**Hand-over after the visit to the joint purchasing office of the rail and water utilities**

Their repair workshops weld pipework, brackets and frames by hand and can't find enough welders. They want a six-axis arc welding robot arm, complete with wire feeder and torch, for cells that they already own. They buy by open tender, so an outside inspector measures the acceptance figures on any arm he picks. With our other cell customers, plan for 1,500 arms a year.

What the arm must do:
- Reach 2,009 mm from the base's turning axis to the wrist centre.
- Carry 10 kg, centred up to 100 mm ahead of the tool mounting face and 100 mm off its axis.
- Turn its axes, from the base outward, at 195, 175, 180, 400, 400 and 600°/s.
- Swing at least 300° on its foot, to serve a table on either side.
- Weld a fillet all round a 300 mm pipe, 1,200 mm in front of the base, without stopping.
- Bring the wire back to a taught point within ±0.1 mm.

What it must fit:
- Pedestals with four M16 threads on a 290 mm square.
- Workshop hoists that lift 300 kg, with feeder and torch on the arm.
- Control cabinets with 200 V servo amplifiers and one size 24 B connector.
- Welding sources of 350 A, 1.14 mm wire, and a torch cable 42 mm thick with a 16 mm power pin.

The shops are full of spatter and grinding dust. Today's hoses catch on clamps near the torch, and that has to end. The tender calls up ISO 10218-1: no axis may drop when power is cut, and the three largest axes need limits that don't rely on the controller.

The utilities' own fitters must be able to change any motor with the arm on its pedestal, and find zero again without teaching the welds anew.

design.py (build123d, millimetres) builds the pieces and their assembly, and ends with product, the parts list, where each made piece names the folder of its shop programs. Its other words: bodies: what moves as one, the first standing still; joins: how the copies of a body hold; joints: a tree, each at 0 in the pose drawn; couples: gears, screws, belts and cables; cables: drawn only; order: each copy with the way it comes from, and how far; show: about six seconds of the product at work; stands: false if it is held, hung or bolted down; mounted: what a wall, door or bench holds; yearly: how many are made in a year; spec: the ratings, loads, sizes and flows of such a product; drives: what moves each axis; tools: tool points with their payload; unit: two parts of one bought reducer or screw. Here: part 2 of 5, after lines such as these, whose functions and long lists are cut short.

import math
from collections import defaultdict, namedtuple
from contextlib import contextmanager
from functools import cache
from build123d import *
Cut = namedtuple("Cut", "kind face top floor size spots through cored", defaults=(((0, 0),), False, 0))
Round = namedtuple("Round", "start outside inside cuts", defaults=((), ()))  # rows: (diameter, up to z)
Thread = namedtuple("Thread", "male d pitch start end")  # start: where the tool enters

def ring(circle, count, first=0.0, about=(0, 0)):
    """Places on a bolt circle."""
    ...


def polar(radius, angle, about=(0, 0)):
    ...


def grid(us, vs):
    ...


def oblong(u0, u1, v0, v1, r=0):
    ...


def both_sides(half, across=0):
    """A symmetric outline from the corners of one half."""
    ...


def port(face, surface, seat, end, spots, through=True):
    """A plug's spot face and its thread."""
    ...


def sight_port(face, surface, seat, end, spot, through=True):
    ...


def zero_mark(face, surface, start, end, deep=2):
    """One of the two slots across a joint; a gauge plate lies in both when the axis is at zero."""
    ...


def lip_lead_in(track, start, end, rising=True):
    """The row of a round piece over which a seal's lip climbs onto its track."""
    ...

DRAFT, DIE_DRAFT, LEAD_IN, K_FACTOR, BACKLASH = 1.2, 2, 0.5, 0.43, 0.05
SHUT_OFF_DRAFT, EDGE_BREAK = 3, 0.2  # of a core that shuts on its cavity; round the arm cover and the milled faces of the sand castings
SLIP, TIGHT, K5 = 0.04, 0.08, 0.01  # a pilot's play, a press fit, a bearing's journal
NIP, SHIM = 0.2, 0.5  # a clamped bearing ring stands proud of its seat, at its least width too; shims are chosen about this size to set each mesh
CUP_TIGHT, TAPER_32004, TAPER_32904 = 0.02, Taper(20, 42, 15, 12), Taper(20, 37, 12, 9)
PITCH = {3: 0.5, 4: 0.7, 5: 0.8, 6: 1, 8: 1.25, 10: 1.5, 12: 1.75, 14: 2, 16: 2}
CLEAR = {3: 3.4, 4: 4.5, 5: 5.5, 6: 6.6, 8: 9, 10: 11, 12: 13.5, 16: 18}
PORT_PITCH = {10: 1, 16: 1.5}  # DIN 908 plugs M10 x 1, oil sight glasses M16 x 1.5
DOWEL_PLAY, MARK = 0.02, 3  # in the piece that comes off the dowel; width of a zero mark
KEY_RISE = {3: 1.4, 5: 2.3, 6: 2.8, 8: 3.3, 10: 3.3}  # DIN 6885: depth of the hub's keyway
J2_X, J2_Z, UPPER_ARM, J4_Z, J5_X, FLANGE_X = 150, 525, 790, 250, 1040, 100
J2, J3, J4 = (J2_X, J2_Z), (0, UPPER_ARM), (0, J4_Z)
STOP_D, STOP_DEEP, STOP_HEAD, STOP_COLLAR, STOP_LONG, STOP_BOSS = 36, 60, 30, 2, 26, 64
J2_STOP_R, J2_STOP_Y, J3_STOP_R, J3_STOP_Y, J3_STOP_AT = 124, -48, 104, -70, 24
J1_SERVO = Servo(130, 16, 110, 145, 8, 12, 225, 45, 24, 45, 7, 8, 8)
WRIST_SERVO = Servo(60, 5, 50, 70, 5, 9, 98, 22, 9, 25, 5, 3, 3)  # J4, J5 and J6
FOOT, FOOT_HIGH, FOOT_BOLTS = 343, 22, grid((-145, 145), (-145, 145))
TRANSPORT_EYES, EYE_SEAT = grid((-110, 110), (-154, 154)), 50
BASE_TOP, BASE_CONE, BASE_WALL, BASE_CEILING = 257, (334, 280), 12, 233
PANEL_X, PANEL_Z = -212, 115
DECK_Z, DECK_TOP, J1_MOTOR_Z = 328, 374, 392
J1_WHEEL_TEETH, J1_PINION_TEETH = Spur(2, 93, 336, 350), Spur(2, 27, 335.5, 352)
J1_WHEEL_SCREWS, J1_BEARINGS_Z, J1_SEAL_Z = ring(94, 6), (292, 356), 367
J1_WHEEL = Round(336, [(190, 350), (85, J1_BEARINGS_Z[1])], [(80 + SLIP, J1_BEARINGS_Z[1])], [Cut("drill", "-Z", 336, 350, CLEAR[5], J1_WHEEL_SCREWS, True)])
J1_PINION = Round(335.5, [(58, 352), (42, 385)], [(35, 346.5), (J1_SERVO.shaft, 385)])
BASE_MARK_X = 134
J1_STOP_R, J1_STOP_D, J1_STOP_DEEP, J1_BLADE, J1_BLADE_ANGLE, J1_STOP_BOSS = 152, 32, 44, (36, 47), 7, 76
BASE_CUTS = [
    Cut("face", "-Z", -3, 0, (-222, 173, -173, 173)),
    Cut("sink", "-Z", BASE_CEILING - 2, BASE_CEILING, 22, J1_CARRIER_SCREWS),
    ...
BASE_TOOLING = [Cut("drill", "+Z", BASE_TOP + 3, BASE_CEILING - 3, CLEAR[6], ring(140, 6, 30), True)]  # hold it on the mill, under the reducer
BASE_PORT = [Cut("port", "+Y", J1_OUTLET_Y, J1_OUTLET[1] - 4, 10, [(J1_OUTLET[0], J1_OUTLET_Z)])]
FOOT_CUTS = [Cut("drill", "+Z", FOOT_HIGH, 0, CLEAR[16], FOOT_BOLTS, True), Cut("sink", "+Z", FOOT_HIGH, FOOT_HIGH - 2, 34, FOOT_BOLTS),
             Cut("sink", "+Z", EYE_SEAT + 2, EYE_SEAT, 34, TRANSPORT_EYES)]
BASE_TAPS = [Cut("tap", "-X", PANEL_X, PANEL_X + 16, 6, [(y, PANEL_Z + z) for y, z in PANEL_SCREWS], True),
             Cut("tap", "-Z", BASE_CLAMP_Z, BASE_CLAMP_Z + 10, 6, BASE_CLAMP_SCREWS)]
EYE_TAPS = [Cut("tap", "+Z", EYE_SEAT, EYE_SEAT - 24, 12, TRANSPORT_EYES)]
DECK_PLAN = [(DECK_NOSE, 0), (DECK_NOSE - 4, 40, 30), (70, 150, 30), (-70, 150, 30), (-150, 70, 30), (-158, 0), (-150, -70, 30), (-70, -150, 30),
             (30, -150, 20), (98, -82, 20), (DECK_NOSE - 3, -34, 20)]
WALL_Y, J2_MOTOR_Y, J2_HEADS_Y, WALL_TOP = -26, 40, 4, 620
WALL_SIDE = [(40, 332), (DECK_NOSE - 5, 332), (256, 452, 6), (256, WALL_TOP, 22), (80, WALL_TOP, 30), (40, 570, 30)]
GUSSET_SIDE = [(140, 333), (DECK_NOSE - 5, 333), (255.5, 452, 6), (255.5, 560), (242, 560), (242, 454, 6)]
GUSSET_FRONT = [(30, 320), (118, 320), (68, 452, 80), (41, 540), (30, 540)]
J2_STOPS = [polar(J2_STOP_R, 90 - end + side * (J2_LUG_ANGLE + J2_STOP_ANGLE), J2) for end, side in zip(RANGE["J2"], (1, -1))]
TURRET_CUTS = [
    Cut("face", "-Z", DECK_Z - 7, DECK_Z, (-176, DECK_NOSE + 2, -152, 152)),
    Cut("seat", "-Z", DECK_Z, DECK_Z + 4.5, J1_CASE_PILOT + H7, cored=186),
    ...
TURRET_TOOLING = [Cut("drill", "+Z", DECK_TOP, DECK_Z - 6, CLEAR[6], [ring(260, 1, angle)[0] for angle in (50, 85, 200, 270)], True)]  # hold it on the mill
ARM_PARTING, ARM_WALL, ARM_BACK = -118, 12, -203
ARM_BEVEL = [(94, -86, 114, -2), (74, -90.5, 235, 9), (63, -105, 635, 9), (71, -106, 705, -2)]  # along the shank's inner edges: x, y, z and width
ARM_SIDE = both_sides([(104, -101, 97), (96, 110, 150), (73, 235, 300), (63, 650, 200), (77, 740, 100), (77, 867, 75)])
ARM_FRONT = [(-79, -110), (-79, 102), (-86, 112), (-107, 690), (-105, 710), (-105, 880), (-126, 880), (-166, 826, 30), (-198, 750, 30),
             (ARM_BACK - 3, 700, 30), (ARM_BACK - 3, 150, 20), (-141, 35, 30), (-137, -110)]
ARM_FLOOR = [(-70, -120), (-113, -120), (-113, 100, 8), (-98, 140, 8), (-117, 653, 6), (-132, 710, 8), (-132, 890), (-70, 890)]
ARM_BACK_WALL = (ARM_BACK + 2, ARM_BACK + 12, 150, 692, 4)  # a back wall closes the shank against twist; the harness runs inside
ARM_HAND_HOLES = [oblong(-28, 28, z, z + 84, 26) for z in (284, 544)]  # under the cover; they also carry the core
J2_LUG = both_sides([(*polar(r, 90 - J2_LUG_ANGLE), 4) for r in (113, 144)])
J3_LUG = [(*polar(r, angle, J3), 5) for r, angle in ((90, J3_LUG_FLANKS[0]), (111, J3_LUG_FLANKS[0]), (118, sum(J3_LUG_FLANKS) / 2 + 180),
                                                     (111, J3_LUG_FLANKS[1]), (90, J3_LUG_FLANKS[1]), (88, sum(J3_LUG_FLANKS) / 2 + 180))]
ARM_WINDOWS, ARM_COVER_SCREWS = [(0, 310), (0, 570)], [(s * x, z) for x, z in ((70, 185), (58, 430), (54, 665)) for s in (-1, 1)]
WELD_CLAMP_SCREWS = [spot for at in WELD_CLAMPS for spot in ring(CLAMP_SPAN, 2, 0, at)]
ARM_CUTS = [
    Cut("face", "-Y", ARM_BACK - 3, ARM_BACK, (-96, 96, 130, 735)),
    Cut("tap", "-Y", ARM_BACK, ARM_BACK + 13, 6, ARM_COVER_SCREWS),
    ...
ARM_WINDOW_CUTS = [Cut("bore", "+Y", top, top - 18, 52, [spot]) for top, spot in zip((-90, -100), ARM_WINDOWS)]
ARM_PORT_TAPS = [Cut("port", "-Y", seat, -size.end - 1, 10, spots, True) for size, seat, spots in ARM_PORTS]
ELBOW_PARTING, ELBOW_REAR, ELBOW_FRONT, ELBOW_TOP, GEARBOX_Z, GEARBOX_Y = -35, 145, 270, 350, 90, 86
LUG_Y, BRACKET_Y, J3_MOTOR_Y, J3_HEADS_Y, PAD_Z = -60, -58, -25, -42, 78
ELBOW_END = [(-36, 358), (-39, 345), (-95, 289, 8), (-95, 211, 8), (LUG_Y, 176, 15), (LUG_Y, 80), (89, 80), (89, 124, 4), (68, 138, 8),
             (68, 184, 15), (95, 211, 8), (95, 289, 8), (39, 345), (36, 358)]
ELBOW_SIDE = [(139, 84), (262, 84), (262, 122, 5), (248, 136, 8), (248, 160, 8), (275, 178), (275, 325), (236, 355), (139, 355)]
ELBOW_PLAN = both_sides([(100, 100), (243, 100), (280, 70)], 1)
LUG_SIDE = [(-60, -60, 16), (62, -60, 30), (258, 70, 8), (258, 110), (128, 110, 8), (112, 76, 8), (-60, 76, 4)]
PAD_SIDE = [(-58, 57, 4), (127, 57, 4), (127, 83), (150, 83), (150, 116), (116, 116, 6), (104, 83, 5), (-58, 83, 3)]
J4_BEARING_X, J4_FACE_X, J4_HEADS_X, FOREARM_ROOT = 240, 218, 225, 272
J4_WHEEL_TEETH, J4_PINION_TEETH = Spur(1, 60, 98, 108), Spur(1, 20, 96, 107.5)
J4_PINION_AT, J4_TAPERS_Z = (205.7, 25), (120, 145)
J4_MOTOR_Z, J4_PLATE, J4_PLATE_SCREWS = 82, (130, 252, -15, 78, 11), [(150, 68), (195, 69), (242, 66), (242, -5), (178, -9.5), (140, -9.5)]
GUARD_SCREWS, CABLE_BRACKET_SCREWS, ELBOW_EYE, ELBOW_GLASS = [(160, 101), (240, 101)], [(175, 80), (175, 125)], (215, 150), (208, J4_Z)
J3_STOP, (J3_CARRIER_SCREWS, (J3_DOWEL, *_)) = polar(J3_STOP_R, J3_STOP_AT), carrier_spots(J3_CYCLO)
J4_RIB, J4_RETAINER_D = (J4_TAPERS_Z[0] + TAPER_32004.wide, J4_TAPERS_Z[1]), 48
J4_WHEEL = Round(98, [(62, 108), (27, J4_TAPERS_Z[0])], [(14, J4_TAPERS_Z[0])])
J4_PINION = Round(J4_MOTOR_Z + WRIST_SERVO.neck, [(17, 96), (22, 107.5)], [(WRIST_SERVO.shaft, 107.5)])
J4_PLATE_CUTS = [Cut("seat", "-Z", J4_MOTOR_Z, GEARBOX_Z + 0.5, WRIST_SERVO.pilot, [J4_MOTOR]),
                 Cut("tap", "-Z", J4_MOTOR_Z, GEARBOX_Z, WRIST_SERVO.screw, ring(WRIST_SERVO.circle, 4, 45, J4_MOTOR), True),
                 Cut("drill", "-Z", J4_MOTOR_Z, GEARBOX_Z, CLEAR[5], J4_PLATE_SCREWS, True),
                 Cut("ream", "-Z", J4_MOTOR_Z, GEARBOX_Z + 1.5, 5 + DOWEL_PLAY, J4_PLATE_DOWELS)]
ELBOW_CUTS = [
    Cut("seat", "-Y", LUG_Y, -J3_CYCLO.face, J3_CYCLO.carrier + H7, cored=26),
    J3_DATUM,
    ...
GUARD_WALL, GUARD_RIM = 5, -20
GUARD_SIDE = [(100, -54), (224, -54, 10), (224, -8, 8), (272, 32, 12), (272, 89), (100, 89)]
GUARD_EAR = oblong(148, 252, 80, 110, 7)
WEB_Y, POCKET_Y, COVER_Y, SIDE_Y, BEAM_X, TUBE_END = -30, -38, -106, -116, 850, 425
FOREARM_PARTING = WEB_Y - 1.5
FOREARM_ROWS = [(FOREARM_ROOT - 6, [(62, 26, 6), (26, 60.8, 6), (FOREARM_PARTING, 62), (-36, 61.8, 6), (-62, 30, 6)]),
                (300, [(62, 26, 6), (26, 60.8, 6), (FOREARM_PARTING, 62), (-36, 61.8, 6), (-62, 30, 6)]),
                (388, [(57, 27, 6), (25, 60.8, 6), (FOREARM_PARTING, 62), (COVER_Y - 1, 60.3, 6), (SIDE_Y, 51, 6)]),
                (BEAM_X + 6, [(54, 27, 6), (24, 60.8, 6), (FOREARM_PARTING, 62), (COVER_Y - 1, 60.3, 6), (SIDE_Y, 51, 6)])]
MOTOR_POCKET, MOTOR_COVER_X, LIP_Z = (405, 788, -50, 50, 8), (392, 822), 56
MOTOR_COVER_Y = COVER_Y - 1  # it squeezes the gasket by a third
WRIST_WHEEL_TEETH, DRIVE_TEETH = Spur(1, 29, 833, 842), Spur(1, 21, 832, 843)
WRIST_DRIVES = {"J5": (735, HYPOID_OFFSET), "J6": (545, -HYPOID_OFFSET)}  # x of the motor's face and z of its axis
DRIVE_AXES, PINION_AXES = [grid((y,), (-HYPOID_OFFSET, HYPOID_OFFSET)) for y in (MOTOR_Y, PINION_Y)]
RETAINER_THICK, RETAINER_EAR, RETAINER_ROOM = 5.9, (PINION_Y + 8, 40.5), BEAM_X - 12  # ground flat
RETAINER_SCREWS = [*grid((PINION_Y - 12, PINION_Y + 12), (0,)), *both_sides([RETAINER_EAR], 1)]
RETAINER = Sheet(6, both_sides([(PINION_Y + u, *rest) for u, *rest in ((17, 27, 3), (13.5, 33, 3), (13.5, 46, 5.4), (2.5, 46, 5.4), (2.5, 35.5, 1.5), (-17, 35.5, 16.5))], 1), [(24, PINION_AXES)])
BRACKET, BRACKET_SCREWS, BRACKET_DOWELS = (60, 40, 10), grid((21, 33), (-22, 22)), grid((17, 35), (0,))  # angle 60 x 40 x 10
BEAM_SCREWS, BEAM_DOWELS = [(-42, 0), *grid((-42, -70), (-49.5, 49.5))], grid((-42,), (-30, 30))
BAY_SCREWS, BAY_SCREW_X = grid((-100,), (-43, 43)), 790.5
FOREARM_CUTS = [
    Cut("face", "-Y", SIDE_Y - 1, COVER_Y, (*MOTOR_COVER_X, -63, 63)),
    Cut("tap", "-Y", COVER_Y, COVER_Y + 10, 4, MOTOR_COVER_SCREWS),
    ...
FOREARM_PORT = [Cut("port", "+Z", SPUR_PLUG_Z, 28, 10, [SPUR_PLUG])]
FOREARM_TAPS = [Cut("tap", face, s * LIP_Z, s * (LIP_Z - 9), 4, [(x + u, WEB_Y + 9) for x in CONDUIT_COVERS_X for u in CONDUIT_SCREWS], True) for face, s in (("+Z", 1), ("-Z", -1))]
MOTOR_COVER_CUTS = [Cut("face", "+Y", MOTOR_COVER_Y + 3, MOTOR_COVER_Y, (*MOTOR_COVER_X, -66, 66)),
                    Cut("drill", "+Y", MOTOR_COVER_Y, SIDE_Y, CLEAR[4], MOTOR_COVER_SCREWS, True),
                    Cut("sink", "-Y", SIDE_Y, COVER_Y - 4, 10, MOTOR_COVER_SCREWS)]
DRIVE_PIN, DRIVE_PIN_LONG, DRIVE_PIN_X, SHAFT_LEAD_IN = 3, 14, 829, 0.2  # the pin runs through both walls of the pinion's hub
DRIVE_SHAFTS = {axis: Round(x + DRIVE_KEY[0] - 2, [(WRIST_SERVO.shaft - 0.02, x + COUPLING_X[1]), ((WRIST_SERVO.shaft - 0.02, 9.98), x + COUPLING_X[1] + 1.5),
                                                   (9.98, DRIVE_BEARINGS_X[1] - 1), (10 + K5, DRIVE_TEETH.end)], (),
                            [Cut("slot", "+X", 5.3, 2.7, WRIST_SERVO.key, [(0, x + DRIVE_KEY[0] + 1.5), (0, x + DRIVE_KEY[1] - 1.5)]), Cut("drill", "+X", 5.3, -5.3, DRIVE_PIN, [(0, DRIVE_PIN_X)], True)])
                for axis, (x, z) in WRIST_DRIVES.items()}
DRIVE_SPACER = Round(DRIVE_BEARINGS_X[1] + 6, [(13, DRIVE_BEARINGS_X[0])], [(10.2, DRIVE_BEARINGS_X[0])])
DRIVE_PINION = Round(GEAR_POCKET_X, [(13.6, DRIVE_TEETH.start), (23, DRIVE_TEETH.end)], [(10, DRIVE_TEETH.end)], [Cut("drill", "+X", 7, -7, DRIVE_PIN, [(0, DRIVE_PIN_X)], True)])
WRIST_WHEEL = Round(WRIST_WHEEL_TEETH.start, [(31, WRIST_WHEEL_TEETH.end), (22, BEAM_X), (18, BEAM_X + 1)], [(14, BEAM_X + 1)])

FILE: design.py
# ---------------------------------------------------------------- side beam and J5; x counts from the wrist centre, round pieces outward along -Y
BEAM_REAR, BEAM_FLANGE, BEAM_PARTING, HEAD_Y, HEAD_D = BEAM_X - J5_X, 15, -87, -55, 118
J5_BEARING_Y, J5_BEARING_END, J5_HUB_END, J5_CLAMP_END, J5_WEB = 61, 74, 76, 77.5, 80.6
# The J6 ring stands 3 proud of the J5 ring, so the tips of its pinion pass 0.8 over the J5 teeth; the J5 pinion's head ends outside the J6 ring.
# The teeth of rings and pinions stand 1.1 over their pitch faces
HYPOID_FACES, HYPOID_GAP = {"J5": 83.6, "J6": 86.6}, 1.4
HYPOID_HEADS = {"J5": (16, 18.4, -47, -31), "J6": (14, 12.4, -32, -11)}  # neck, pitch diameter, from x, to x
CROSS_RIB = (58.5, J5_HUB_END - TAPER_32904.cup)  # in the hub, between the cups of the cross shaft's bearings
# Each pinion is held by a matched pair of bearings close behind its head; the rear bearing floats. The shim before the pair sets the mesh;
# the one behind it is then chosen so that the sleeve stands proud by the nip. The sleeve is aluminium, so it grows with the beam
PINION_BORE, PINION_PAIR_X, PINION_SHOULDER_X, PINION_REAR_X = 35, (-74, -85), -63, BEAM_REAR + 1
PINION_KEY = (BEAM_REAR - 15, BEAM_REAR - 1)
J5_CLAMP_SCREWS, J5_RING_HOLES, GEAR_COVER_SCREWS = ring(88.5, 8, 22.5), ring(43.5, 15), ring(108, 8)
# The hub's journal centres the J5 ring. Five spring pins give to the holes' scatter, and share the peak torque at 1.1 kN each
J5_RING_PINS, J5_RING_SCREWS = J5_RING_HOLES[::3], J5_RING_HOLES[1::3] + J5_RING_HOLES[2::3]
WRIST_SCREWS, GEAR_COVER_PLUGS, SIGHT_GLASS = ring(96, 10, 90)[:6], [(16, 35), (38, -6), (14, -36)], (-14, 30)
BEAM_BLANKS = grid((-150, -80), (-44, 44))  # threads for the user's equipment, blanked by screws
HUB_SCREWS, HUB_DOWEL, J5_MARK_ANGLE = ring(96, 12, -60)[:5], polar(48, 180), 108  # the front half of that circle is screwed from the hub's side
J5_HUB = Round(46, [(84 - SLIP, 48), (108, 54), (57, J5_BEARING_Y - 1.5), lip_lead_in(57, J5_BEARING_Y - 1.5, J5_BEARING_Y, False), (50 + K5, J5_HUB_END)],
               [(TAPER_32904.outside - CUP_TIGHT, CROSS_RIB[0]), (32, CROSS_RIB[1]), (TAPER_32904.outside - CUP_TIGHT, J5_HUB_END)],
               [Cut("tap", "+Z", 54, 48, 4, WRIST_SCREWS, True), Cut("tap", "+Z", J5_HUB_END, J5_HUB_END - 8.5, 3, J5_RING_SCREWS), Cut("countersunk", "+Z", 54, 48, 4, HUB_SCREWS, True),
                Cut("ream", "+Z", 54, 47, 4 + DOWEL_PLAY, [HUB_DOWEL]), Cut("ream", "+Z", J5_HUB_END, J5_HUB_END - 7, 3, J5_RING_PINS),
                zero_mark("+Z", 54, polar(52, J5_MARK_ANGLE), polar(56, J5_MARK_ANGLE))])
J5_CLAMP_RING = Round(J5_BEARING_END, [(99.5, J5_CLAMP_END)], [(74, J5_CLAMP_END)], [Cut("countersunk", "+Z", J5_CLAMP_END, J5_BEARING_END, 4, J5_CLAMP_SCREWS, True)])
PINION_SPACER = Round(PINION_REAR_X + 7, [(19, PINION_PAIR_X[1])], [(15.2, PINION_PAIR_X[1])])
PINION_SLEEVE = Round(BEAM_REAR - NIP, [(PINION_BORE - 0.02, PINION_PAIR_X[1] - SHIM)], [(28, PINION_PAIR_X[1] - SHIM)])
RETAINER_X = (PINION_SLEEVE.start - RETAINER_THICK, PINION_SLEEVE.start)
RETAINER_CUTS = [Cut("drill", "-Z", 0, RETAINER.thickness, CLEAR[5], RETAINER_SCREWS, True)]
GEAR_COVER = Round(-COVER_Y - 1.5, [(100 - SLIP, -COVER_Y), (117, -COVER_Y + 5), ((117, 107), -SIDE_Y)], (),
                   [Cut("sink", "+Z", -SIDE_Y, -COVER_Y + 4, 10, GEAR_COVER_SCREWS), Cut("drill", "+Z", -COVER_Y + 4, -COVER_Y, CLEAR[4], GEAR_COVER_SCREWS, True),
                    *port("+Z", -SIDE_Y, -SIDE_Y - 3, -COVER_Y - 1.5, GEAR_COVER_PLUGS),
                    *sight_port("+Z", -SIDE_Y, -SIDE_Y - 4, -COVER_Y - 1.5, SIGHT_GLASS)])
BEAM_CUTS = [
    Cut("face", "-Y", SIDE_Y - 1, COVER_Y, (-59, 62, -62, 62)),
    Cut("seat", "-Y", COVER_Y, NIP - J5_BEARING_END, 100, cored=62),
    Cut("seat", "-Y", NIP - J5_BEARING_END, -J5_BEARING_Y, 80, cored=62),
    Cut("seat", "-Y", -J5_BEARING_Y, HEAD_Y + 4, 72, cored=62),
    Cut("tap", "-Y", -J5_BEARING_END, 10 - J5_BEARING_END, 4, J5_CLAMP_SCREWS),
    Cut("tap", "-Y", COVER_Y, COVER_Y + 8, 4, GEAR_COVER_SCREWS),
    Cut("sink", "-Y", SIDE_Y, SIDE_Y + 4, 8, BEAM_BLANKS),
    Cut("tap", "-Y", SIDE_Y + 4, SIDE_Y + 13.5, 4, BEAM_BLANKS),
    Cut("bore", "+Y", HEAD_Y + 3, HEAD_Y, HEAD_D + 4, cored=72),
    zero_mark("+Y", HEAD_Y, polar(56, J5_MARK_ANGLE), polar(62, J5_MARK_ANGLE), 5),
    *(Cut("pocket", "+Y", WEB_Y + 1, floor, (BEAM_REAR + BEAM_FLANGE, BEAM_REAR + BEAM_FLANGE + 14, *z, 6.5))
      for floor, z in ((-78.5, (34.5, 70)), (-78.5, (-70, -34.5)), (-54, (-16, 16)))),
    Cut("face", "-X", BEAM_REAR - 6, BEAM_REAR, (SIDE_Y - 2, WEB_Y + 2, -64, 64)),
    Cut("ream", "-X", BEAM_REAR, PINION_SHOULDER_X + SHIM, PINION_BORE, PINION_AXES),
    Cut("sink", "-X", PINION_SHOULDER_X, -30, 22, PINION_AXES),
    Cut("drill", "-X", BEAM_REAR, BEAM_REAR + BEAM_FLANGE, CLEAR[8], BEAM_SCREWS, True),
    Cut("ream", "-X", BEAM_REAR, BEAM_REAR + 9, 6 + DOWEL_PLAY, BEAM_DOWELS),
    Cut("tap", "-X", BEAM_REAR, BEAM_REAR + 21, 6, BAY_SCREWS),
    Cut("tap", "-X", BEAM_REAR, BEAM_REAR + 12, 5, RETAINER_SCREWS)]

# ---------------------------------------------------------------- wrist and J6
WRIST_D, WRIST_INNER, WRIST_OUTER, WRIST_FACE, MITRE_ROOM = 108, -28, -48, 60, 32.5
WRIST_STEPS = [(74, 19), (95, 27), (WRIST_D, 35)]  # diameter, from x
MITRE_MODULE, MITRE_TEETH, MITRE_TIP, MITRE_PLAY = 2.5, 32, 1.8, 0.03  # stub teeth; the pair has twice this play, 5 arc minutes
MITRE_FLANK, MITRE_FILLET = 1.5, 1  # the flank runs so far under the pitch cone, into the root's round
MITRE_BLANK = [((72.4, 82.5), 38.7), ((82.5, 76), 42)]  # tip cone and back cone; z counts from the cones' apex
MITRE_TOE, J6_BEARING_X, MITRE_SCREW_X = 34, 64.5, 51
FLANGE_JOURNAL = 60 + 2 * K5
J6_SCREWS, TOOL_SCREWS, TOOL_DOWEL = ring(92, 8, 22.5), ring(57.5, 8, 22.5), ring(57.5, 1)
WRIST_BLANKS = both_sides([(-41, 38), (-31, 47)], 1)  # threads for the user's equipment, blanked by screws
WRIST_RIB_Z, WRIST_PLUG, WRIST_PLUG_Z, J6_VENT = 32, (47, 0), 52, (0, 77)
SIDES = (("+X", 1), ("-X", -1), ("+Y", 1), ("-Y", -1))
CROSS_CONES = (CROSS_RIB[0] - TAPER_32904.wide, CROSS_RIB[1] + TAPER_32904.wide)  # back faces of the two tapered roller bearings
CROSS_SQUARE, SQUARE_TIGHT, J6_RING_END = 15, 0.02, 89  # the J6 ring gear is pressed on a ground square
PULLER_THREADS = ring(35, 2)  # a bridge on the shaft's end draws the J6 ring gear off by these two M5
SQUARE_Z = (CROSS_CONES[1] - 0.2, J6_RING_END - 0.5)
CROSS_SPACER = Round(CROSS_RIB[0], [(24, CROSS_RIB[1])], [(20.1, CROSS_RIB[1])])  # ground to give the bearings' preload
CROSS_SHAFT = Round(MITRE_TOE, [*MITRE_BLANK, (76, 45), (27, CROSS_CONES[0] - SHIM), (20 + K5, SQUARE_Z[1])], (),
                    [Cut("tap", "+Z", SQUARE_Z[1], SQUARE_Z[1] - 15.5, 6),
                     *(Cut("slot", "+Z", *SQUARE_Z[::-1], 8, [polar(12, turn + side, polar((CROSS_SQUARE + SQUARE_TIGHT + 8) / 2, turn)) for side in (90, -90)]) for turn in range(0, 360, 90))])
FLANGE_MITRE = Round(MITRE_TOE, [*MITRE_BLANK, (76, 45), (70, 57), (65, J6_BEARING_X)], [(FLANGE_JOURNAL - TIGHT, J6_BEARING_X)],
                     [Cut("countersunk", face, s * 35, s * 29.5, 4, [(0, MITRE_SCREW_X)], True) for face, s in SIDES[:2]])
TOOL_FLANGE = Round(22, [lip_lead_in(55, 22, 25), (55, 44), (FLANGE_JOURNAL, J6_BEARING_X + 8), lip_lead_in(65 - SLIP, J6_BEARING_X + 8, J6_BEARING_X + 10), (65 - SLIP, FLANGE_X)], [(50, FLANGE_X)],
                    [Cut("tap", "+Z", FLANGE_X, FLANGE_X - 8, 4, TOOL_SCREWS), Cut("ream", "+Z", FLANGE_X, FLANGE_X - 6.5, 4 + DOWEL_PLAY, TOOL_DOWEL),
                     *(Cut("tap", face, s * 30, s * 24.5, 4, [(0, MITRE_SCREW_X)], True) for face, s in SIDES[:2]), zero_mark("-X", -32.5, (0, 90.5), (0, 95), 1)])
J6_PLATE = Round(WRIST_FACE - 2, [(84 - SLIP, WRIST_FACE), (100, 66)], [(71, J6_BEARING_X), (82, 66)], [Cut("drill", "+Z", 66, WRIST_FACE, CLEAR[4], J6_SCREWS, True)])
J6_HOUSING = Round(J6_BEARING_X + NIP, [(82 - SLIP, 66 + NIP), (100, 88)], [(76, J6_BEARING_X + 8), (71, 82), (77, 88)],
                   [Cut("sink", "+Z", 88, 80, 10, J6_SCREWS), Cut("drill", "+Z", 80, 66, CLEAR[4], J6_SCREWS, True), zero_mark("+Z", 88, (-42, 0), (-52, 0)),
                    Cut("sink", "+Y", 50, 45, 11, [J6_VENT]), Cut("tap", "+Y", 45, 35, 6, [J6_VENT], True)])
WRIST_CUTS = [
    Cut("face", "-Y", WRIST_OUTER - 3, WRIST_OUTER, (-56, 68, -57, 57)),
    Cut("seat", "-Y", WRIST_OUTER, -MITRE_ROOM, 84),
    Cut("drill", "-Y", WRIST_OUTER, WRIST_INNER, CLEAR[4], WRIST_SCREWS, True),
    Cut("tap", "-Y", WRIST_OUTER, WRIST_OUTER + 7.5, 4, HUB_SCREWS),
    Cut("ream", "-Y", WRIST_OUTER, WRIST_OUTER + 6.5, 4, [HUB_DOWEL]),
    Cut("face", "+X", WRIST_FACE + 6, WRIST_FACE, (-52, 57, -57, 57)),
    Cut("seat", "+X", WRIST_FACE, MITRE_ROOM, 84, cored=48),
    Cut("seat", "+X", MITRE_ROOM, 24, 63, cored=48),
    Cut("bore", "+X", 24, 18, 56, cored=48),
    Cut("tap", "+X", WRIST_FACE, WRIST_FACE - 11.5, 4, J6_SCREWS + WRIST_BLANKS),
    Cut("sink", "+Y", WRIST_INNER, WRIST_INNER - 5, 8, WRIST_SCREWS),
    *port("+Z", WRIST_D / 2 + 1, WRIST_PLUG_Z, 41, [WRIST_PLUG])]

# ---------------------------------------------------------------- torch; z counts from the flange
# The current runs from the cable's pin through holder and neck to the tip, all under insulation; mount, shell, jacket and nozzle are dead.
# Dowels clock the adapter on the flange, the insulator in the mount, and holder and neck in the insulator.
MOUNT_SCREW_Z, CABLE_SCREW_Z, PINCH_SCREW, PINCH_SEAT = 36, 98, (-12, 198), 6.5
TORCH_KEY, TORCH_KEY_Z, TORCH_KEY_R, SLIT = 6, 156.5, 16.3, 1
NECK_D, NECK_WALL, NECK_FROM, NECK_STRAIGHT, NECK_RADIUS, NECK_BEND, NECK_END = 18, 3, 152, 158, 100, 22, 45
NECK_TO, NECK_TAPPED = NECK_FROM + NECK_STRAIGHT + math.radians(NECK_BEND) * NECK_RADIUS + NECK_END, 20  # its end before it is bent
HOLDER_HEAD, HOLDER_END, HOLDER_TAIL, SHELL_Z = 35, 214, 21.5, (179, 228)
JACKET_D, JACKET_WALL, JACKET_FROM, JACKET_SHORT, DIFFUSER_THREAD = 24, 1.5, 220, 4, 14
JACKET_BORE = JACKET_D - 2 * JACKET_WALL
TORCH_ADAPTER = Round(-3, [(77, 45)], [(65, 0), (46, 10), (68, 45)],
                      [Cut("drill", "-Z", 0, 10, CLEAR[4], TOOL_SCREWS, True), Cut("ream", "-Z", 0, 6.5, 4, TOOL_DOWEL),
                       *(Cut("countersunk", face, s * 38.5, s * 33.5, 5, [(0, MOUNT_SCREW_Z)], True) for face, s in SIDES)])
TORCH_MOUNT = Round(28, [(68 - SLIP, 45), (75, 163), (72, 166), (70, 175)], [(52, 150), (40, 175)],
                    [Cut("drill", "+Y", 37.5, 24.5, 14, [(0, CABLE_SCREW_Z)], True), Cut("ream", "-Y", -37.5, -18.5, TORCH_KEY, [(0, TORCH_KEY_Z)]),
                     *(Cut("tap", face, s * 34, s * 25.5, 5, [(0, MOUNT_SCREW_Z)], True) for face, s in SIDES)])
TORCH_BUSH = Round(151, [(40 - SLIP, 175), (46, SHELL_Z[0]), (40.9, SHELL_Z[1])], [(28, SHELL_Z[0]), (HOLDER_HEAD + 0.2, SHELL_Z[1])],
                   [Cut("sink", "+Y", 20, PINCH_SEAT, 8, [PINCH_SCREW]), Cut("ream", "-Y", -20, -16.5, TORCH_KEY + DOWEL_PLAY, [(0, TORCH_KEY_Z)]),
                    Cut("slot", "-Z", 151, SHELL_Z[0] + 0.5, TORCH_KEY, [(0, 10), (0, TORCH_KEY_R - 0.5)])])
HOLDER_SHELL = Round(SHELL_Z[0], [(44, SHELL_Z[1])], [(41, SHELL_Z[1])], [Cut("sink", "+Y", 22, 10, 10, [PINCH_SCREW])])
TORCH_WASHER = Round(146, [(50, 150)], [(24.2, 150)])
HOLDER_THREAD, SLEEVE_THREAD, NOZZLE_THREAD = Thread(True, 24, 1.5, 120, 148), Thread(False, 24, 1, 22, 8), Thread(True, 24, 1, 10, 22)
NECK_SEAL = (NECK_D + 3.2, 163, 165.8)  # O-ring groove
NECK_LEAD_IN, NECK_LEAD_ANGLE = 3, 15  # ISO 3601-2: the cone on which the neck enters that O-ring
NECK_NOSE = NECK_D - 2 * NECK_LEAD_IN * math.tan(math.radians(NECK_LEAD_ANGLE))
# Both ends of the holder are slit and drawn shut, the head on the neck and the tail on the cable's pin
NECK_HOLDER = Round(88, [(HOLDER_TAIL, HOLDER_THREAD.start), (24, 151), (28 - SLIP, SHELL_Z[0]), (HOLDER_HEAD, HOLDER_END)], [(16, 130), (14, NECK_FROM), (NECK_D + SLIP, HOLDER_END)],
                    [Cut("sink", "+Y", 16, PINCH_SEAT, 8, [PINCH_SCREW]), Cut("sink", "+Y", PINCH_SEAT, 0, 5, [PINCH_SCREW]), Cut("tap", "+Y", 0, -15, 4, [PINCH_SCREW], True),
                     Cut("ream", "+Y", 14, 7, TORCH_KEY, [(0, TORCH_KEY_Z)]), Cut("sink", "+Y", HOLDER_TAIL / 2, 10, 10, [(0, CABLE_SCREW_Z)]),
                     *(Cut("slit", "+Y", SLIT / 2, -SLIT / 2, (-20, 20, root, mouth)) for root, mouth in ((170, HOLDER_END + 1), (116, 87)))])
PIN_CLAMP = Round(90, [(38, 106)], [(HOLDER_TAIL + 0.1, 106)], [Cut("tap", "+Y", 19, 9.5, 8, [(0, CABLE_SCREW_Z)], True)])
POWER_PIN = Round(66, [(26, NECK_HOLDER.start), (16 - SLIP, 128)], [(8, 128)])
NECK_KEYWAY = Cut("slot", "+Y", NECK_D / 2, 5, TORCH_KEY, [(0, NECK_FROM - 3), (0, TORCH_KEY_Z + 0.5)])
NECK_COLLAR = Round(HOLDER_END + 0.5, [(HOLDER_HEAD, SHELL_Z[1]), (39, 240), ((39, 34), 262)], [(JACKET_BORE + 0.2, JACKET_FROM), (JACKET_D + 0.15, 262)])
NOZZLE_SLEEVE = Round(-18, [(29, 24)], [(JACKET_D + 0.15, 0), (DIFFUSER_THREAD + 0.2, 4), (23, SLEEVE_THREAD.end), (24, SLEEVE_THREAD.start), (24.2, 24)])  # z counts from the neck's end
NOZZLE = Round(10, [(24, 24), (26, 44), ((26, 19), 66)], [(20, 42), ((20, 15), 60), (15, 66)])


# ================================================================ sketches and features
WAYS = {sign + axis: Vector(*(s * (axis == a) for a in "XYZ")) for axis in "XYZ" for sign, s in (("+", 1), ("-", -1))}
ADD, CUT, KEEP = Mode.ADD, Mode.SUBTRACT, Mode.INTERSECT


def point(axis, level, spot=(0, 0)):
    u, v = spot[:2]
    return Vector(*{"X": (level, u, v), "Y": (u, level, v), "Z": (u, v, level)}[axis[-1]])


def at(face, level=0, spot=(0, 0), turn=0):
    """A place on a face: its z looks out of that face."""
    return Location(Plane(point(face, level, spot), WAYS["+Y" if face[1] == "X" else "+X"], WAYS[face])) * Rot(0, 0, turn)


def roundings(corners):
    """Each corner (u, v, radius) as one point, or as the start, middle and end of its arc."""
    out = []
    for before, corner, after in zip([corners[-1], *corners], corners, [*corners[1:], corners[0]]):
        p, radius = Vector(*corner[:2]), corner[2] if len(corner) > 2 else 0
        a, b = (Vector(*before[:2]) - p).normalized(), (Vector(*after[:2]) - p).normalized()
        half = math.acos(max(-1, min(1, a.dot(b)))) / 2
        arc = [p + a * radius / math.tan(half), p + (a + b).normalized() * radius * (1 / math.sin(half) - 1), p + b * radius / math.tan(half)] if radius else [p]
        out.append([(q.X, q.Y) for q in arc])
    return out


def sketch(axis, level, corners):
    """An outline of lines and corner arcs, across an axis."""
    runs = [[point(axis, level, q) for q in run] for run in roundings(corners)]
    edges = []
    for run, following in zip(runs, [*runs[1:], runs[0]]):
        edges += [Edge.make_three_point_arc(*run)] if len(run) == 3 else []
        edges.append(Edge.make_line(run[-1], following[0]))
    return Face(Wire(edges))


def disc(axis, level, d, spot=(0, 0)):
    return Face(Wire.make_circle(d / 2, Plane(at("+" + axis, level, spot))))


def inset(corners, by):
    """The outline moved inward all round."""
    flat = [Vector(*c[:2]) for c in corners]
    hand = math.copysign(1, sum(a.cross(b).Z for a, b in zip(flat, [*flat[1:], flat[0]])))
    out = []
    for before, p, after, corner in zip([flat[-1], *flat], flat, [*flat[1:], flat[0]], corners):
        a, b = (p - before).normalized(), (after - p).normalized()
        q = p + Vector(-a.Y - b.Y, a.X + b.X) * hand * by / (1 + a.dot(b))
        radius = corner[2] if len(corner) > 2 else 0
        out.append((q.X, q.Y, radius and max(radius - by * math.copysign(1, a.cross(b).Z * hand), 1)))
    return out


def slab(axis, start, end, corners, mode=ADD):
    extrude(sketch(axis, start, corners), amount=end - start, dir=WAYS["+" + axis], mode=mode)


def rods(axis, start, end, d, spots=((0, 0),), mode=ADD):
    extrude([disc(axis, start, d, spot) for spot in spots], amount=end - start, dir=WAYS["+" + axis], mode=mode)


def boss(axis, start, end, d, spot=(0, 0), mode=ADD, draft=DRAFT):
    """A round boss or recess that narrows by its draft from start to end."""
    loft([disc(axis, start, d, spot), disc(axis, end, d - 2 * abs(end - start) * math.tan(math.radians(draft)), spot)], ruled=True, mode=mode)


def cast_hole(axis, parting, ends, d, spot=(0, 0)):
    """A through hole that widens from the parting toward both ends."""
    for end in ends:
        boss(axis, parting, end, d, spot, CUT, -2)


def drawn(axis, parting, ends, corners, edge=0, mode=ADD, draft=DRAFT):
    """A cast body: the outline at the parting, drafted toward each end, where its edge is broken."""
    slope, rows = math.tan(math.radians(draft)), [(parting, 0)]
    for end in ends:
        deep = abs(end - parting)
        rows += [(end, deep * slope + edge)] + [(end - math.copysign(edge, end - parting), (deep - edge) * slope)] * bool(edge)
    loft([sketch(axis, level, inset(corners, by)) for level, by in sorted(rows)], ruled=True, mode=mode)


def spun(profile, mode=ADD):
    """A profile of (radius, z) revolved about Z."""
    revolve(sketch("Y", 0, profile), Axis.Z, mode=mode)


def profile_of(size, lead=LEAD_IN):
    """Outside and inside lines of a round piece as (radius, z), with its outer corners chamfered."""
    lines = []
    for rows in (size.outside, size.inside or [(0, size.outside[-1][1])]):
        line, z = [], size.start
        for d, to in rows:
            d0, d1 = d if isinstance(d, tuple) else (d, d)
            line += [(d0 / 2, z)] * (line[-1:] != [(d0 / 2, z)]) + [(d1 / 2, to)]
            z = to
        lines.append(line)
    loop, runs = [Vector(*p) for p in lines[0] + lines[1][::-1]], []
    for before, p, after in zip([loop[-1], *loop], loop, [*loop[1:], loop[0]]):
        a, b = p - before, after - p
        if lead and p.X and a.normalized().cross(b.normalized()).Z > 0.99 and min(a.length, b.length) > 2.4 * lead:
            runs.append([p - a.normalized() * lead, p + b.normalized() * lead])
        else:
            runs.append([p])
    outside, inside = [[(q.X, q.Y) for run in part for q in run] for part in (runs[:len(lines[0])], runs[len(lines[0]):])]
    return outside, inside[::-1]


def turn(size, lead=LEAD_IN, mode=ADD):
    outside, inside = profile_of(size, lead)
    spun(outside + inside[::-1], mode)
    machine(size.cuts)


def pitch_of(cut):
    return (PORT_PITCH if cut.kind == "port" else PITCH)[cut.size]


def hole_profile(cut):
    """The (radius, z) line of a round cut, down from the face that it starts in."""
    deep, r = abs(cut.top - cut.floor), cut.size / 2
    if cut.kind == "countersunk":  # for ISO 10642
        return [(0, 1), (2.24 * r, 1), (2.24 * r, 0), (CLEAR[cut.size] / 2, CLEAR[cut.size] / 2 - 2.24 * r), (CLEAR[cut.size] / 2, -deep), (0, -deep)]
    mouth = [(0, 0.2), (r + LEAD_IN, 0.2), (r + LEAD_IN, 0), (r, -LEAD_IN)] if cut.kind in ("seat", "ream") else [(0, 0.2), (r, 0.2)]
    if cut.kind in ("tap", "port") and not cut.through:
        core = r - pitch_of(cut) / 2
        thread, drilled = (12, deep) if cut.kind == "port" else (deep, deep + 2.5 * PITCH[cut.size])
        return [*mouth, (r, -thread), (core, -thread), (core, -drilled), (0, -drilled - core * math.tan(math.radians(20)))]
    return [*mouth, (r, -deep), (0, -deep)]


def slot_floor(cut):
    """What an end mill sweeps from the first spot to the second."""
    start, end = [point(cut.face, cut.floor, spot) for spot in cut.spots]
    with BuildSketch(Plane((start + end) / 2, end - start, WAYS[cut.face])) as floor:
        SlotCenterToCenter((end - start).length, cut.size)
    return floor.sketch


def machine(cuts):
    """Faces, pockets, slots, seats and holes, in the order in which they are cut."""
    for cut in cuts:
        if cut.kind in ("face", "pocket", "slit"):
            slab(cut.face[1], cut.floor, cut.top + math.copysign(0.2, cut.top - cut.floor) * (cut.kind != "slit"), oblong(*cut.size), CUT)
        elif cut.kind == "slot":
            extrude(slot_floor(cut), amount=abs(cut.top - cut.floor) + 0.2, dir=WAYS[cut.face], mode=CUT)
        else:
            hole = revolve(sketch("Y", 0, hole_profile(cut)), Axis.Z, mode=Mode.PRIVATE)
            add([at(cut.face, cut.top, spot) * hole for spot in cut.spots], mode=CUT)


def cut_teeth(gear):
    """Involute teeth of 20 degrees; a tooth lies on +X."""
    pitch = gear.module * gear.teeth / 2
    base, root, tip = pitch * math.cos(math.radians(20)), pitch - 1.25 * gear.module, pitch + 1.05 * gear.module
    involute = lambda r: math.tan(a := math.acos(min(base / r, 1))) - a
    half = lambda r: gear.module * (math.pi / 2 - BACKLASH) / (2 * pitch) + involute(pitch) - involute(r)
    foot, step, edges = max(base, root), 2 * math.pi / gear.teeth, []
    radii = [foot + (tip - foot) * f for f in (0, 0.12, 0.35, 0.65, 1)]
    for k in range(gear.teeth):
        on = lambda r, side, k=k: Vector(r * math.cos(k * step + side * half(r)), r * math.sin(k * step + side * half(r)), gear.start - 300)
        edges += [Edge.make_spline([on(r, side) for r in radii]) for side in (-1, 1)]
        edges += [Edge.make_line(on(root, side), on(foot, side)) for side in (-1, 1) if foot > root]
        edges += [Edge.make_line(on(tip, -1), on(tip, 1)), Edge.make_line(on(root, 1), on(root, -1, k + 1))]
    extrude(Face(Wire.combine(edges)[0]), amount=600, dir=(0, 0, 1), mode=KEEP)


def mitre_gap(height):
    """Half the gap between two mitre teeth at the heel, at a height over the pitch cone."""
    cone, pressure, quarter = MITRE_MODULE * MITRE_TEETH / math.sqrt(2), math.radians(20), math.pi * MITRE_MODULE / 4
    involute = lambda r: math.tan(a := math.acos(cone * math.cos(pressure) / r)) - a
    flank = math.hypot(cone + height, quarter + height * math.tan(pressure))
    return (cone + height) * math.tan((quarter + MITRE_PLAY / 2) / cone + involute(flank) - involute(cone))


def mitre_point(across, height):
    pitch = MITRE_MODULE * MITRE_TEETH / 2
    return Vector(pitch + height / math.sqrt(2), across, pitch - height / math.sqrt(2))


def mitre_ball(size, height):
    """(across, height) of a round of the root's radius that touches the flank at that height; size is 1 at the heel."""
    slope = math.atan((mitre_gap(height + 0.01) - mitre_gap(height - 0.01)) / 0.02)
    return mitre_gap(height) - MITRE_FILLET / size * math.cos(slope), height + MITRE_FILLET / size * math.sin(slope)


def cut_mitre_teeth():
    """Straight bevel teeth with round roots that run to the origin; a gap lies on +X."""
    sections = []
    for size in (0.76, 1.06):
        root = [polar(MITRE_FILLET / size, angle, mitre_ball(size, -MITRE_FLANK)) for angle in (-90, -55)]
        flank = [(mitre_gap(h), h) for h in (-MITRE_FLANK, 0, MITRE_TIP + 0.4)]
        left, right = [[mitre_point(side * across, h) * size for across, h in root + flank] for side in (-1, 1)]
        arcs = [Edge.make_three_point_arc(*line[k:k + 3]) for line in (left, right) for k in (0, 2)]
        sections.append(Face(Wire([*arcs, Edge.make_line(left[0], right[0]), Edge.make_line(left[-1], right[-1])])))
    gap = loft(sections, ruled=True, mode=Mode.PRIVATE)
    add([Rot(0, 0, 360 * k / MITRE_TEETH) * gap for k in range(MITRE_TEETH)], mode=CUT)


def keyway(bore, width, start, end):
    slab("Z", start, end, oblong(0, bore / 2 + KEY_RISE[width], -width / 2, width / 2), CUT)


def fitted_key(shaft, width, start, end):
    slab("X", shaft / 2 - 1, shaft / 2 + KEY_RISE[width] - 0.2, oblong(0.01 - width / 2, width / 2 - 0.01, start, end, 0.45 * width))


def flat_of(sheet):
    with BuildSketch() as flat:
        add(sketch("Z", 0, sheet.corners))
        for d, spots in sheet.holes:
            with Locations(*spots):
                Circle(d / 2, mode=CUT)
        for window in sheet.windows:
            add(sketch("Z", 0, window), mode=CUT)
    return flat.sketch


def fold(sheet):
    """The flat, panel by panel, with a round bend between each two."""
    flat, t, place, start = flat_of(sheet), sheet.thickness, Location(), -1000
    for line, angle in [*sheet.bends, (1000, 0)]:
        half = math.radians(abs(angle)) * (sheet.radius + K_FACTOR * t) / 2
        panel = (flat & sketch("Z", 0, oblong(start, line - half, -1000, 1000))).face()
        add(place * Solid.extrude(panel, (0, 0, t)))
        if angle:
            across = panel.edges().sort_by(Axis.X)[-1].bounding_box()
            centre = Vector(line - half, 0, t + sheet.radius if angle > 0 else -sheet.radius)
            end = sketch("X", line - half, oblong(across.min.Y, across.max.Y, 0, t))
            add(place * Solid.revolve(end, abs(angle), Axis(centre, (0, -angle, 0))))
            place, start = place * Pos(centre) * Rot(0, -angle, 0) * Pos(-centre) * Pos(-2 * half, 0, 0), line + half


def turned(size, lead=LEAD_IN):
    with BuildPart() as piece:
        turn(size, lead)
    return piece.part


def folded(sheet):
    with BuildPart() as piece:
        fold(sheet)
    return piece.part


def machined(casting, cuts, room=None):
    with BuildPart() as piece:
        add(casting)
        if room:
            add(room, mode=CUT)
        machine(cuts)
    return piece.part


# ================================================================ castings, with their draft and machining stock
def base_casting():
    with BuildPart() as base:
        drawn("Z", -3, [FOOT_HIGH], oblong(-FOOT / 2, FOOT / 2, -FOOT / 2, FOOT / 2, 26), edge=2)
        spun([(0, -3), (BASE_CONE[0] / 2, -3), (BASE_CONE[1] / 2, BASE_TOP + 3, 6), (0, BASE_TOP + 3)])
        drawn("Z", -3, [215], oblong(PANEL_X - 9, -60, -113, 113, 14), edge=4)  # connector box
        slab("X", PANEL_X - 10, PANEL_X, oblong(-114, 114, -4, 217), CUT)  # the core forms its face
        boss("Z", 90, BASE_TOP + 3, 44, (BASE_MARK_X, 0))  # carries the zero mark
        boss("Z", 200, BASE_TOP + 3, J1_STOP_BOSS, (-J1_STOP_R, 0))  # carries the J1 stop
        for x, y in TRANSPORT_EYES:
            drawn("Z", FOOT_HIGH - 4, [EYE_SEAT + 2], oblong(x - 16, x + 16, *sorted((0.5 * y, y + math.copysign(15.2, y))), 14))
    return base.part

def base_room():
    with BuildPart() as room:
        spun([(0, -4), (BASE_CONE[0] / 2 - BASE_WALL, -4), (BASE_CONE[1] / 2 + 3 - BASE_WALL, BASE_CEILING - 2, 22), (33, BASE_CEILING - 2),
              (31, BASE_TOP + 30), (0, BASE_TOP + 30)])
        drawn("Z", -4, [203], oblong(PANEL_X + 10, -60, -101, 101, 8), edge=3)
        slab("X", PANEL_X - 5, PANEL_X + 17, oblong(-80, 80, PANEL_Z - 76, PANEL_Z + 76, 11))
        rods("Z", 201, BASE_TOP, J1_STOP_BOSS - 6, [(-J1_STOP_R, 0)], CUT)
    return room.part


def make_base():
    return machined(base_casting(), BASE_TOOLING + BASE_CUTS + BASE_PORT + FOOT_CUTS + BASE_TAPS + EYE_TAPS, base_room())


def turret_casting():
    with BuildPart() as gusset:
        drawn("Y", 0, [120], GUSSET_SIDE)
        slab("X", 100, 300, GUSSET_FRONT, KEEP)
    with BuildPart() as turret:
        loft([sketch("Z", z, inset(DECK_PLAN, by)) for z, by in ((DECK_Z - 10, 0), (DECK_TOP - 16, 0), (DECK_TOP + 2, 12))], ruled=True)
        drawn("Y", 0, [-160, 160], oblong(-200, 200, DECK_Z - 5.5, DECK_TOP), mode=KEEP)
        drawn("Y", 0, [-9, 129], oblong(-174, -36, DECK_Z - 5, J1_MOTOR_Z + 5.5, 3), edge=3)  # J1 motor's pad
        drawn("Y", 0, [-58, 58], oblong(-60, 60, DECK_TOP - 10, DECK_TOP + 10, 3), edge=6)  # boss of the pipe's seal
        drawn("Y", 0, [WALL_Y, J2_MOTOR_Y + 3], WALL_SIDE, edge=2.5)
        add(gusset.part)
        for spot in J2_STOPS:
            for end in (J2_STOP_Y - 2.5, 24):
                boss("Y", 0, end, STOP_BOSS, spot)
        boss("Y", 0, J2_STOP_Y + 2, STOP_BOSS - 6, [sum(pair) / 2 for pair in zip(*J2_STOPS)])  # joins the two bosses
        x, z = J2_STOPS[1]
        drawn("Y", 0, [J2_STOP_Y + 1], oblong(x - 26, x + 26, DECK_TOP - 20, z))  # ties the lower boss to the deck
        for spot in J2_STOPS:
            boss("Y", J2_STOP_Y - 3, -6, STOP_D - 6, spot, CUT, 3)
        boss("Y", J2_MOTOR_Y + 4, J2_HEADS_Y + 3, 108, J2, CUT, 2)
        cast_hole("Y", 0, (J2_HEADS_Y + 4, WALL_Y - 1), 43, J2)
        drawn("Y", J2_MOTOR_Y + 4, [16], [(75, 388, 8), (168, 388, 8), (196, 424, 8), (75, 424, 8)], edge=3, mode=CUT, draft=2)
    return turret.part


def turret_room():
    with BuildPart() as room:
        turn(Round(DECK_Z - 12, [(188, J1_BEARINGS_Z[1] - 3), (68, J1_MOTOR_Z + 12)]), 0)
    return room.part


def make_turret():
    return machined(turret_casting(), TURRET_TOOLING + TURRET_CUTS, turret_room())


def upper_arm_room():
    with BuildPart() as back:
        slab("X", -120, 120, oblong(*ARM_BACK_WALL))
        for hole in ARM_HAND_HOLES:
            slab("Y", *ARM_BACK_WALL[:2], hole, CUT)
        for spot in WELD_CLAMP_SCREWS:
            boss("Y", ARM_BACK_WALL[0] + 1, ARM_BACK - 6, 17, spot)
    with BuildPart() as channel:
        drawn("Y", ARM_BACK - 5, [-90], inset(ARM_SIDE, ARM_WALL - 1))
        slab("X", -120, 120, ARM_FLOOR, CUT)
        add(back.part, mode=CUT)
        for spot in ARM_COVER_SCREWS:
            boss("Y", -85, ARM_BACK - 6, 23, spot, CUT)
    return channel.part


def upper_arm_casting():
    with BuildPart() as arm:
        drawn("Y", ARM_PARTING, [-75, ARM_BACK - 8], ARM_SIDE)
        slab("X", -120, 120, ARM_FRONT, KEEP)
        for side in (-1, 1):
            loft([sketch("Z", z, [(side * (x - wide - 6), y + 6), (side * (x + 6), y + 6), (side * (x + 6), y - wide - 6)]) for x, y, z, wide in ARM_BEVEL], ruled=True, mode=CUT)
        drawn("Y", -90, [-52], J2_LUG, edge=2)  # meets the J2 stops
        drawn("Y", ARM_PARTING, [-80], J3_LUG, edge=2)  # meets the J3 stop
    return arm.part


def make_upper_arm():
    return machined(upper_arm_casting(), ARM_CUTS + ARM_WINDOW_CUTS + ARM_PORT_TAPS, upper_arm_room())


def elbow_casting():
    with BuildPart() as elbow:
        drawn("Y", ELBOW_PARTING, [-100, 100], ELBOW_SIDE)
        slab("X", 100, 300, ELBOW_END, KEEP)
        slab("Z", 50, 400, ELBOW_PLAN, KEEP)
        drawn("Y", ELBOW_PARTING, [LUG_Y, J3_MOTOR_Y + 3], LUG_SIDE)
        drawn("Y", ELBOW_PARTING, [LUG_Y + 2, 62], PAD_SIDE, edge=2)  # feeder pad
        drawn("Y", ELBOW_PARTING, [40], oblong(60, 73, -46, 66, 4), edge=2)  # rib
        for end in (J3_STOP_Y - 2.5, -3):
            boss("Y", ELBOW_PARTING, end, STOP_BOSS, J3_STOP)
        boss("Y", J3_STOP_Y - 3, ELBOW_PARTING - 1, STOP_D - 6, J3_STOP, CUT, 3)
        boss("Y", J3_MOTOR_Y + 4, ELBOW_PARTING + 1, 88, mode=CUT, draft=2)
        cast_hole("Y", ELBOW_PARTING, (LUG_Y - 1, J3_MOTOR_Y), 28)
    return elbow.part


def elbow_room():
    with BuildPart() as room:
        rods("X", ELBOW_REAR - 12, J4_BEARING_X - 3, 150, [J4])
        rods("X", J4_BEARING_X - 3, ELBOW_FRONT + 12, 112, [J4])
        for d, top in ((62, J4_TAPERS_Z[0] - 4), (J4_RETAINER_D - 8, J4_RIB[1] + 11)):
            rods("Z", GEARBOX_Z - 10, top, d, [J4_PINION_AT])
        for x, y in ((173, 56), (236, -8)):  # lightens the neck from behind
            slab("X", ELBOW_REAR - 12, x, oblong(-34, y, 127, 158, 8))
    return room.part


def make_elbow_housing():
    return machined(elbow_casting(), ELBOW_CUTS, elbow_room())


def motor_guard_room():
    inner = inset(GUARD_SIDE, GUARD_WALL)
    with BuildPart() as room:
        drawn("Y", GUARD_RIM - 1, [GEARBOX_Y], [(80, inner[0][1]), *inner[1:4], (inner[4][0], 125), (80, 125)], edge=1, draft=SHUT_OFF_DRAFT)
    return room.part


def motor_guard_casting():
    with BuildPart() as guard:
        drawn("Y", GUARD_RIM, [GEARBOX_Y + GUARD_WALL], GUARD_SIDE, edge=2, draft=DIE_DRAFT)
        drawn("Y", GEARBOX_Y, [GEARBOX_Y + GUARD_WALL], GUARD_EAR, draft=3)
    return guard.part


GUARD_CUTS = [Cut("drill", "+Y", GEARBOX_Y + GUARD_WALL, GEARBOX_Y, CLEAR[5], GUARD_SCREWS, True)]


def make_motor_guard():
    return machined(motor_guard_casting(), GUARD_CUTS, motor_guard_room())


def forearm_casting():
    with BuildPart() as forearm:
        loft([sketch("X", x, both_sides(half, 1)) for x, half in FOREARM_ROWS], ruled=True)
        drawn("Y", FOREARM_PARTING, [-120, 70], oblong(FOREARM_ROOT - 5, BEAM_X + 5, -80, 80), mode=KEEP)
        drawn("Y", WEB_Y, [70], oblong(TUBE_END, 900, -80, 80), mode=CUT, draft=-DRAFT)  # the torch cable's channel
        for side in (-1, 1):
            drawn("Y", WEB_Y, [WEB_Y + 18], oblong(TUBE_END - 6, 826, *sorted((side * (LIP_Z - 8), side * (LIP_Z + 2.5))), 2))
        drawn("Y", POCKET_Y + 1, [SIDE_Y - 1], oblong(*MOTOR_POCKET), mode=CUT, draft=-1)
        for x, z in WRIST_DRIVES.values():
            drawn("Y", POCKET_Y + 2, [POCKET_Y - 2], oblong(x, x + BRACKET[1], z - 27, z + 27, 5), draft=5)
    return forearm.part


def forearm_room():
    tube = [(50, 22, 8), (22, 52, 8)]
    with BuildPart() as room:
        loft([sketch("X", x, both_sides([*tube, *side], 1)) for x, side in ((306, [(-32, 52, 8), (-54, 26, 8)]), (392, [(-88, 50, 8), (-95, 42, 8)]))], ruled=True)
        slab("X", 385, TUBE_END + 8, both_sides([(48, 22, 8), (23, 47, 8), (WEB_Y + 0.5, 47, 8)], 1))
        rods("X", FOREARM_ROOT - 12, 310, 61)
    return room.part


def make_forearm():
    return machined(forearm_casting(), FOREARM_CUTS + FOREARM_TAPS + FOREARM_PORT, forearm_room())


def motor_cover_casting():
    x0, x1 = MOTOR_COVER_X
    with BuildPart() as cover:
        loft([sketch("Y", y, oblong(x0 + end, x1 - end, -z, z, 3)) for y, end, z in ((MOTOR_COVER_Y + 1.5, 0.25, 60.35), (COVER_Y - 2, 0.4, 60.2), (SIDE_Y, 0.8, 52))], ruled=True)
    return cover.part


def motor_cover_room():
    x0, x1 = MOTOR_COVER_X
    with BuildPart() as room:
        for start, end in ((x0 + 14, (x0 + x1) / 2 - 4), ((x0 + x1) / 2 + 4, x1 - 14)):
            drawn("Y", COVER_Y + 3, [SIDE_Y + 5], oblong(start, end, -46, 46, 10), edge=2, draft=5)
    return room.part


def make_motor_cover():
    return machined(motor_cover_casting(), MOTOR_COVER_CUTS, motor_cover_room())


def side_beam_casting():
    with BuildPart() as ribs:
        for side in (-1, 1):
            drawn("Y", BEAM_PARTING, [WEB_Y], oblong(BEAM_REAR + 5, -40, side * 28 - 5.5, side * 28 + 5.5))
        slab("Z", -50, 50, [(BEAM_REAR, -90), (-30, -90), (-30, -58), (-66, -58, 20), (BEAM_REAR + 20, WEB_Y - 2), (BEAM_REAR, WEB_Y - 2)], KEEP)
    with BuildPart() as gussets:
        for side in (-1, 1):
            drawn("Y", BEAM_PARTING, [-50], oblong(-90, -78, *sorted((side * 28, side * 60))), draft=4)
        slab("X", -100, -70, both_sides([(-50, 29), (BEAM_PARTING - 1, 59)], 1), KEEP)
    with BuildPart() as beam:
        drawn("Y", BEAM_PARTING, [SIDE_Y - 2, -84], both_sides([(BEAM_REAR - 4, 60.5), (0, 58.5)], 1))
        drawn("Y", BEAM_PARTING, [SIDE_Y - 2, WEB_Y], oblong(BEAM_REAR - 4.5, BEAM_REAR + BEAM_FLANGE + 3, -61.5, 61.5, 2))
        slab("X", BEAM_REAR - 10, 10, both_sides([(0, 70), (SIDE_Y + 18, 70), (SIDE_Y, 51, 6)], 1), KEEP)
        drawn("Y", BEAM_PARTING, [-70], oblong(BEAM_REAR + 5, -30, -39, 39), edge=3)  # round the two pinions
        add([ribs.part, gussets.part])
        boss("Y", BEAM_PARTING, HEAD_Y + 2.5, HEAD_D + 1)
        boss("Y", BEAM_PARTING, COVER_Y - 3, HEAD_D + 1)
        boss("Y", SIDE_Y - 1, BEAM_PARTING - 1, 95, mode=CUT, draft=2)
        cast_hole("Y", BEAM_PARTING, (COVER_Y, HEAD_Y + 4), 63)
    return beam.part


def make_side_beam():
    return machined(side_beam_casting(), BEAM_CUTS)


def wrist_casting():
    parting, r, steps = WRIST_OUTER - 2.5, WRIST_D / 2, []
    for d, x in WRIST_STEPS:
        with BuildPart() as step:
            slab("X", 0, 80, both_sides([(parting, d / 2 + 1.2), (d / 2, d / 2 - 1.1, d / 2 - 0.5)], 1))
            drawn("Y", parting, [60], oblong(x, WRIST_FACE + 5 - (WRIST_D - d) / 10, -70, 70), mode=KEEP)
        steps.append(step.part)
    with BuildPart() as ribs:
        for side in (-1, 1):
            drawn("Y", WRIST_INNER - 2, [0], oblong(-24, 31, side * WRIST_RIB_Z - 4, side * WRIST_RIB_Z + 4), draft=2)
        slab("Z", -50, 50, [(-20, WRIST_INNER - 3), (34, WRIST_INNER - 3), (34, -4)], KEEP)
    with BuildPart() as wrist:
        drawn("Y", parting, [WRIST_INNER], both_sides([(45, r + 0.5), (-r - 0.5, r + 0.5, r)], 1), edge=1.5)
        add([*steps, ribs.part])
    return wrist.part


def wrist_room():
    with BuildPart() as room:
        rods("X", 12, MITRE_ROOM + 3, 49)
        rods("X", MITRE_ROOM + 3, WRIST_FACE + 12, 78)
    return room.part


def make_wrist_body():
    return machined(wrist_casting(), WRIST_CUTS, wrist_room())


# ================================================================ gears
def spur_gear(blank, teeth, key=0):
    with BuildPart() as gear:
        turn(blank)
        cut_teeth(teeth)
        if key:
            keyway(blank.inside[-1][0], key, blank.start, blank.outside[-1][1])
    return gear.part


def mitre_gear(blank):
    with BuildPart() as gear:
        turn(blank)
        cut_mitre_teeth()
    return gear.part


def make_j1_wheel():
    return spur_gear(J1_WHEEL, J1_WHEEL_TEETH)


def make_j1_pinion():
    return spur_gear(J1_PINION, J1_PINION_TEETH, J1_SERVO.key)


def make_j4_wheel():
    return spur_gear(J4_WHEEL, J4_WHEEL_TEETH, 5)


def make_j4_motor_pinion():
    return spur_gear(J4_PINION, J4_PINION_TEETH, WRIST_SERVO.key)


def make_wrist_wheel():
    return spur_gear(WRIST_WHEEL, WRIST_WHEEL_TEETH, 5)


def make_drive_pinion():
    return spur_gear(DRIVE_PINION, DRIVE_TEETH)


def make_j5_drive_shaft():
    return turned(DRIVE_SHAFTS["J5"], SHAFT_LEAD_IN)


def make_j6_drive_shaft():
    return turned(DRIVE_SHAFTS["J6"], SHAFT_LEAD_IN)


def make_drive_shaft_spacer():
    return turned(DRIVE_SPACER, 0)


def make_cross_shaft():
    return mitre_gear(CROSS_SHAFT)


def make_flange_mitre_gear():
    return mitre_gear(FLANGE_MITRE)


# ================================================================ milled and bent pieces, and the board
def make_j4_motor_plate():
    with BuildPart() as plate:
        slab("Z", J4_MOTOR_Z, GEARBOX_Z, oblong(*J4_PLATE))
        machine(J4_PLATE_CUTS)
    return plate.part


def make_pinion_retainer():
    with BuildPart() as retainer:
        fold(RETAINER._replace(thickness=RETAINER_THICK))
        machine(RETAINER_CUTS)
    return retainer.part
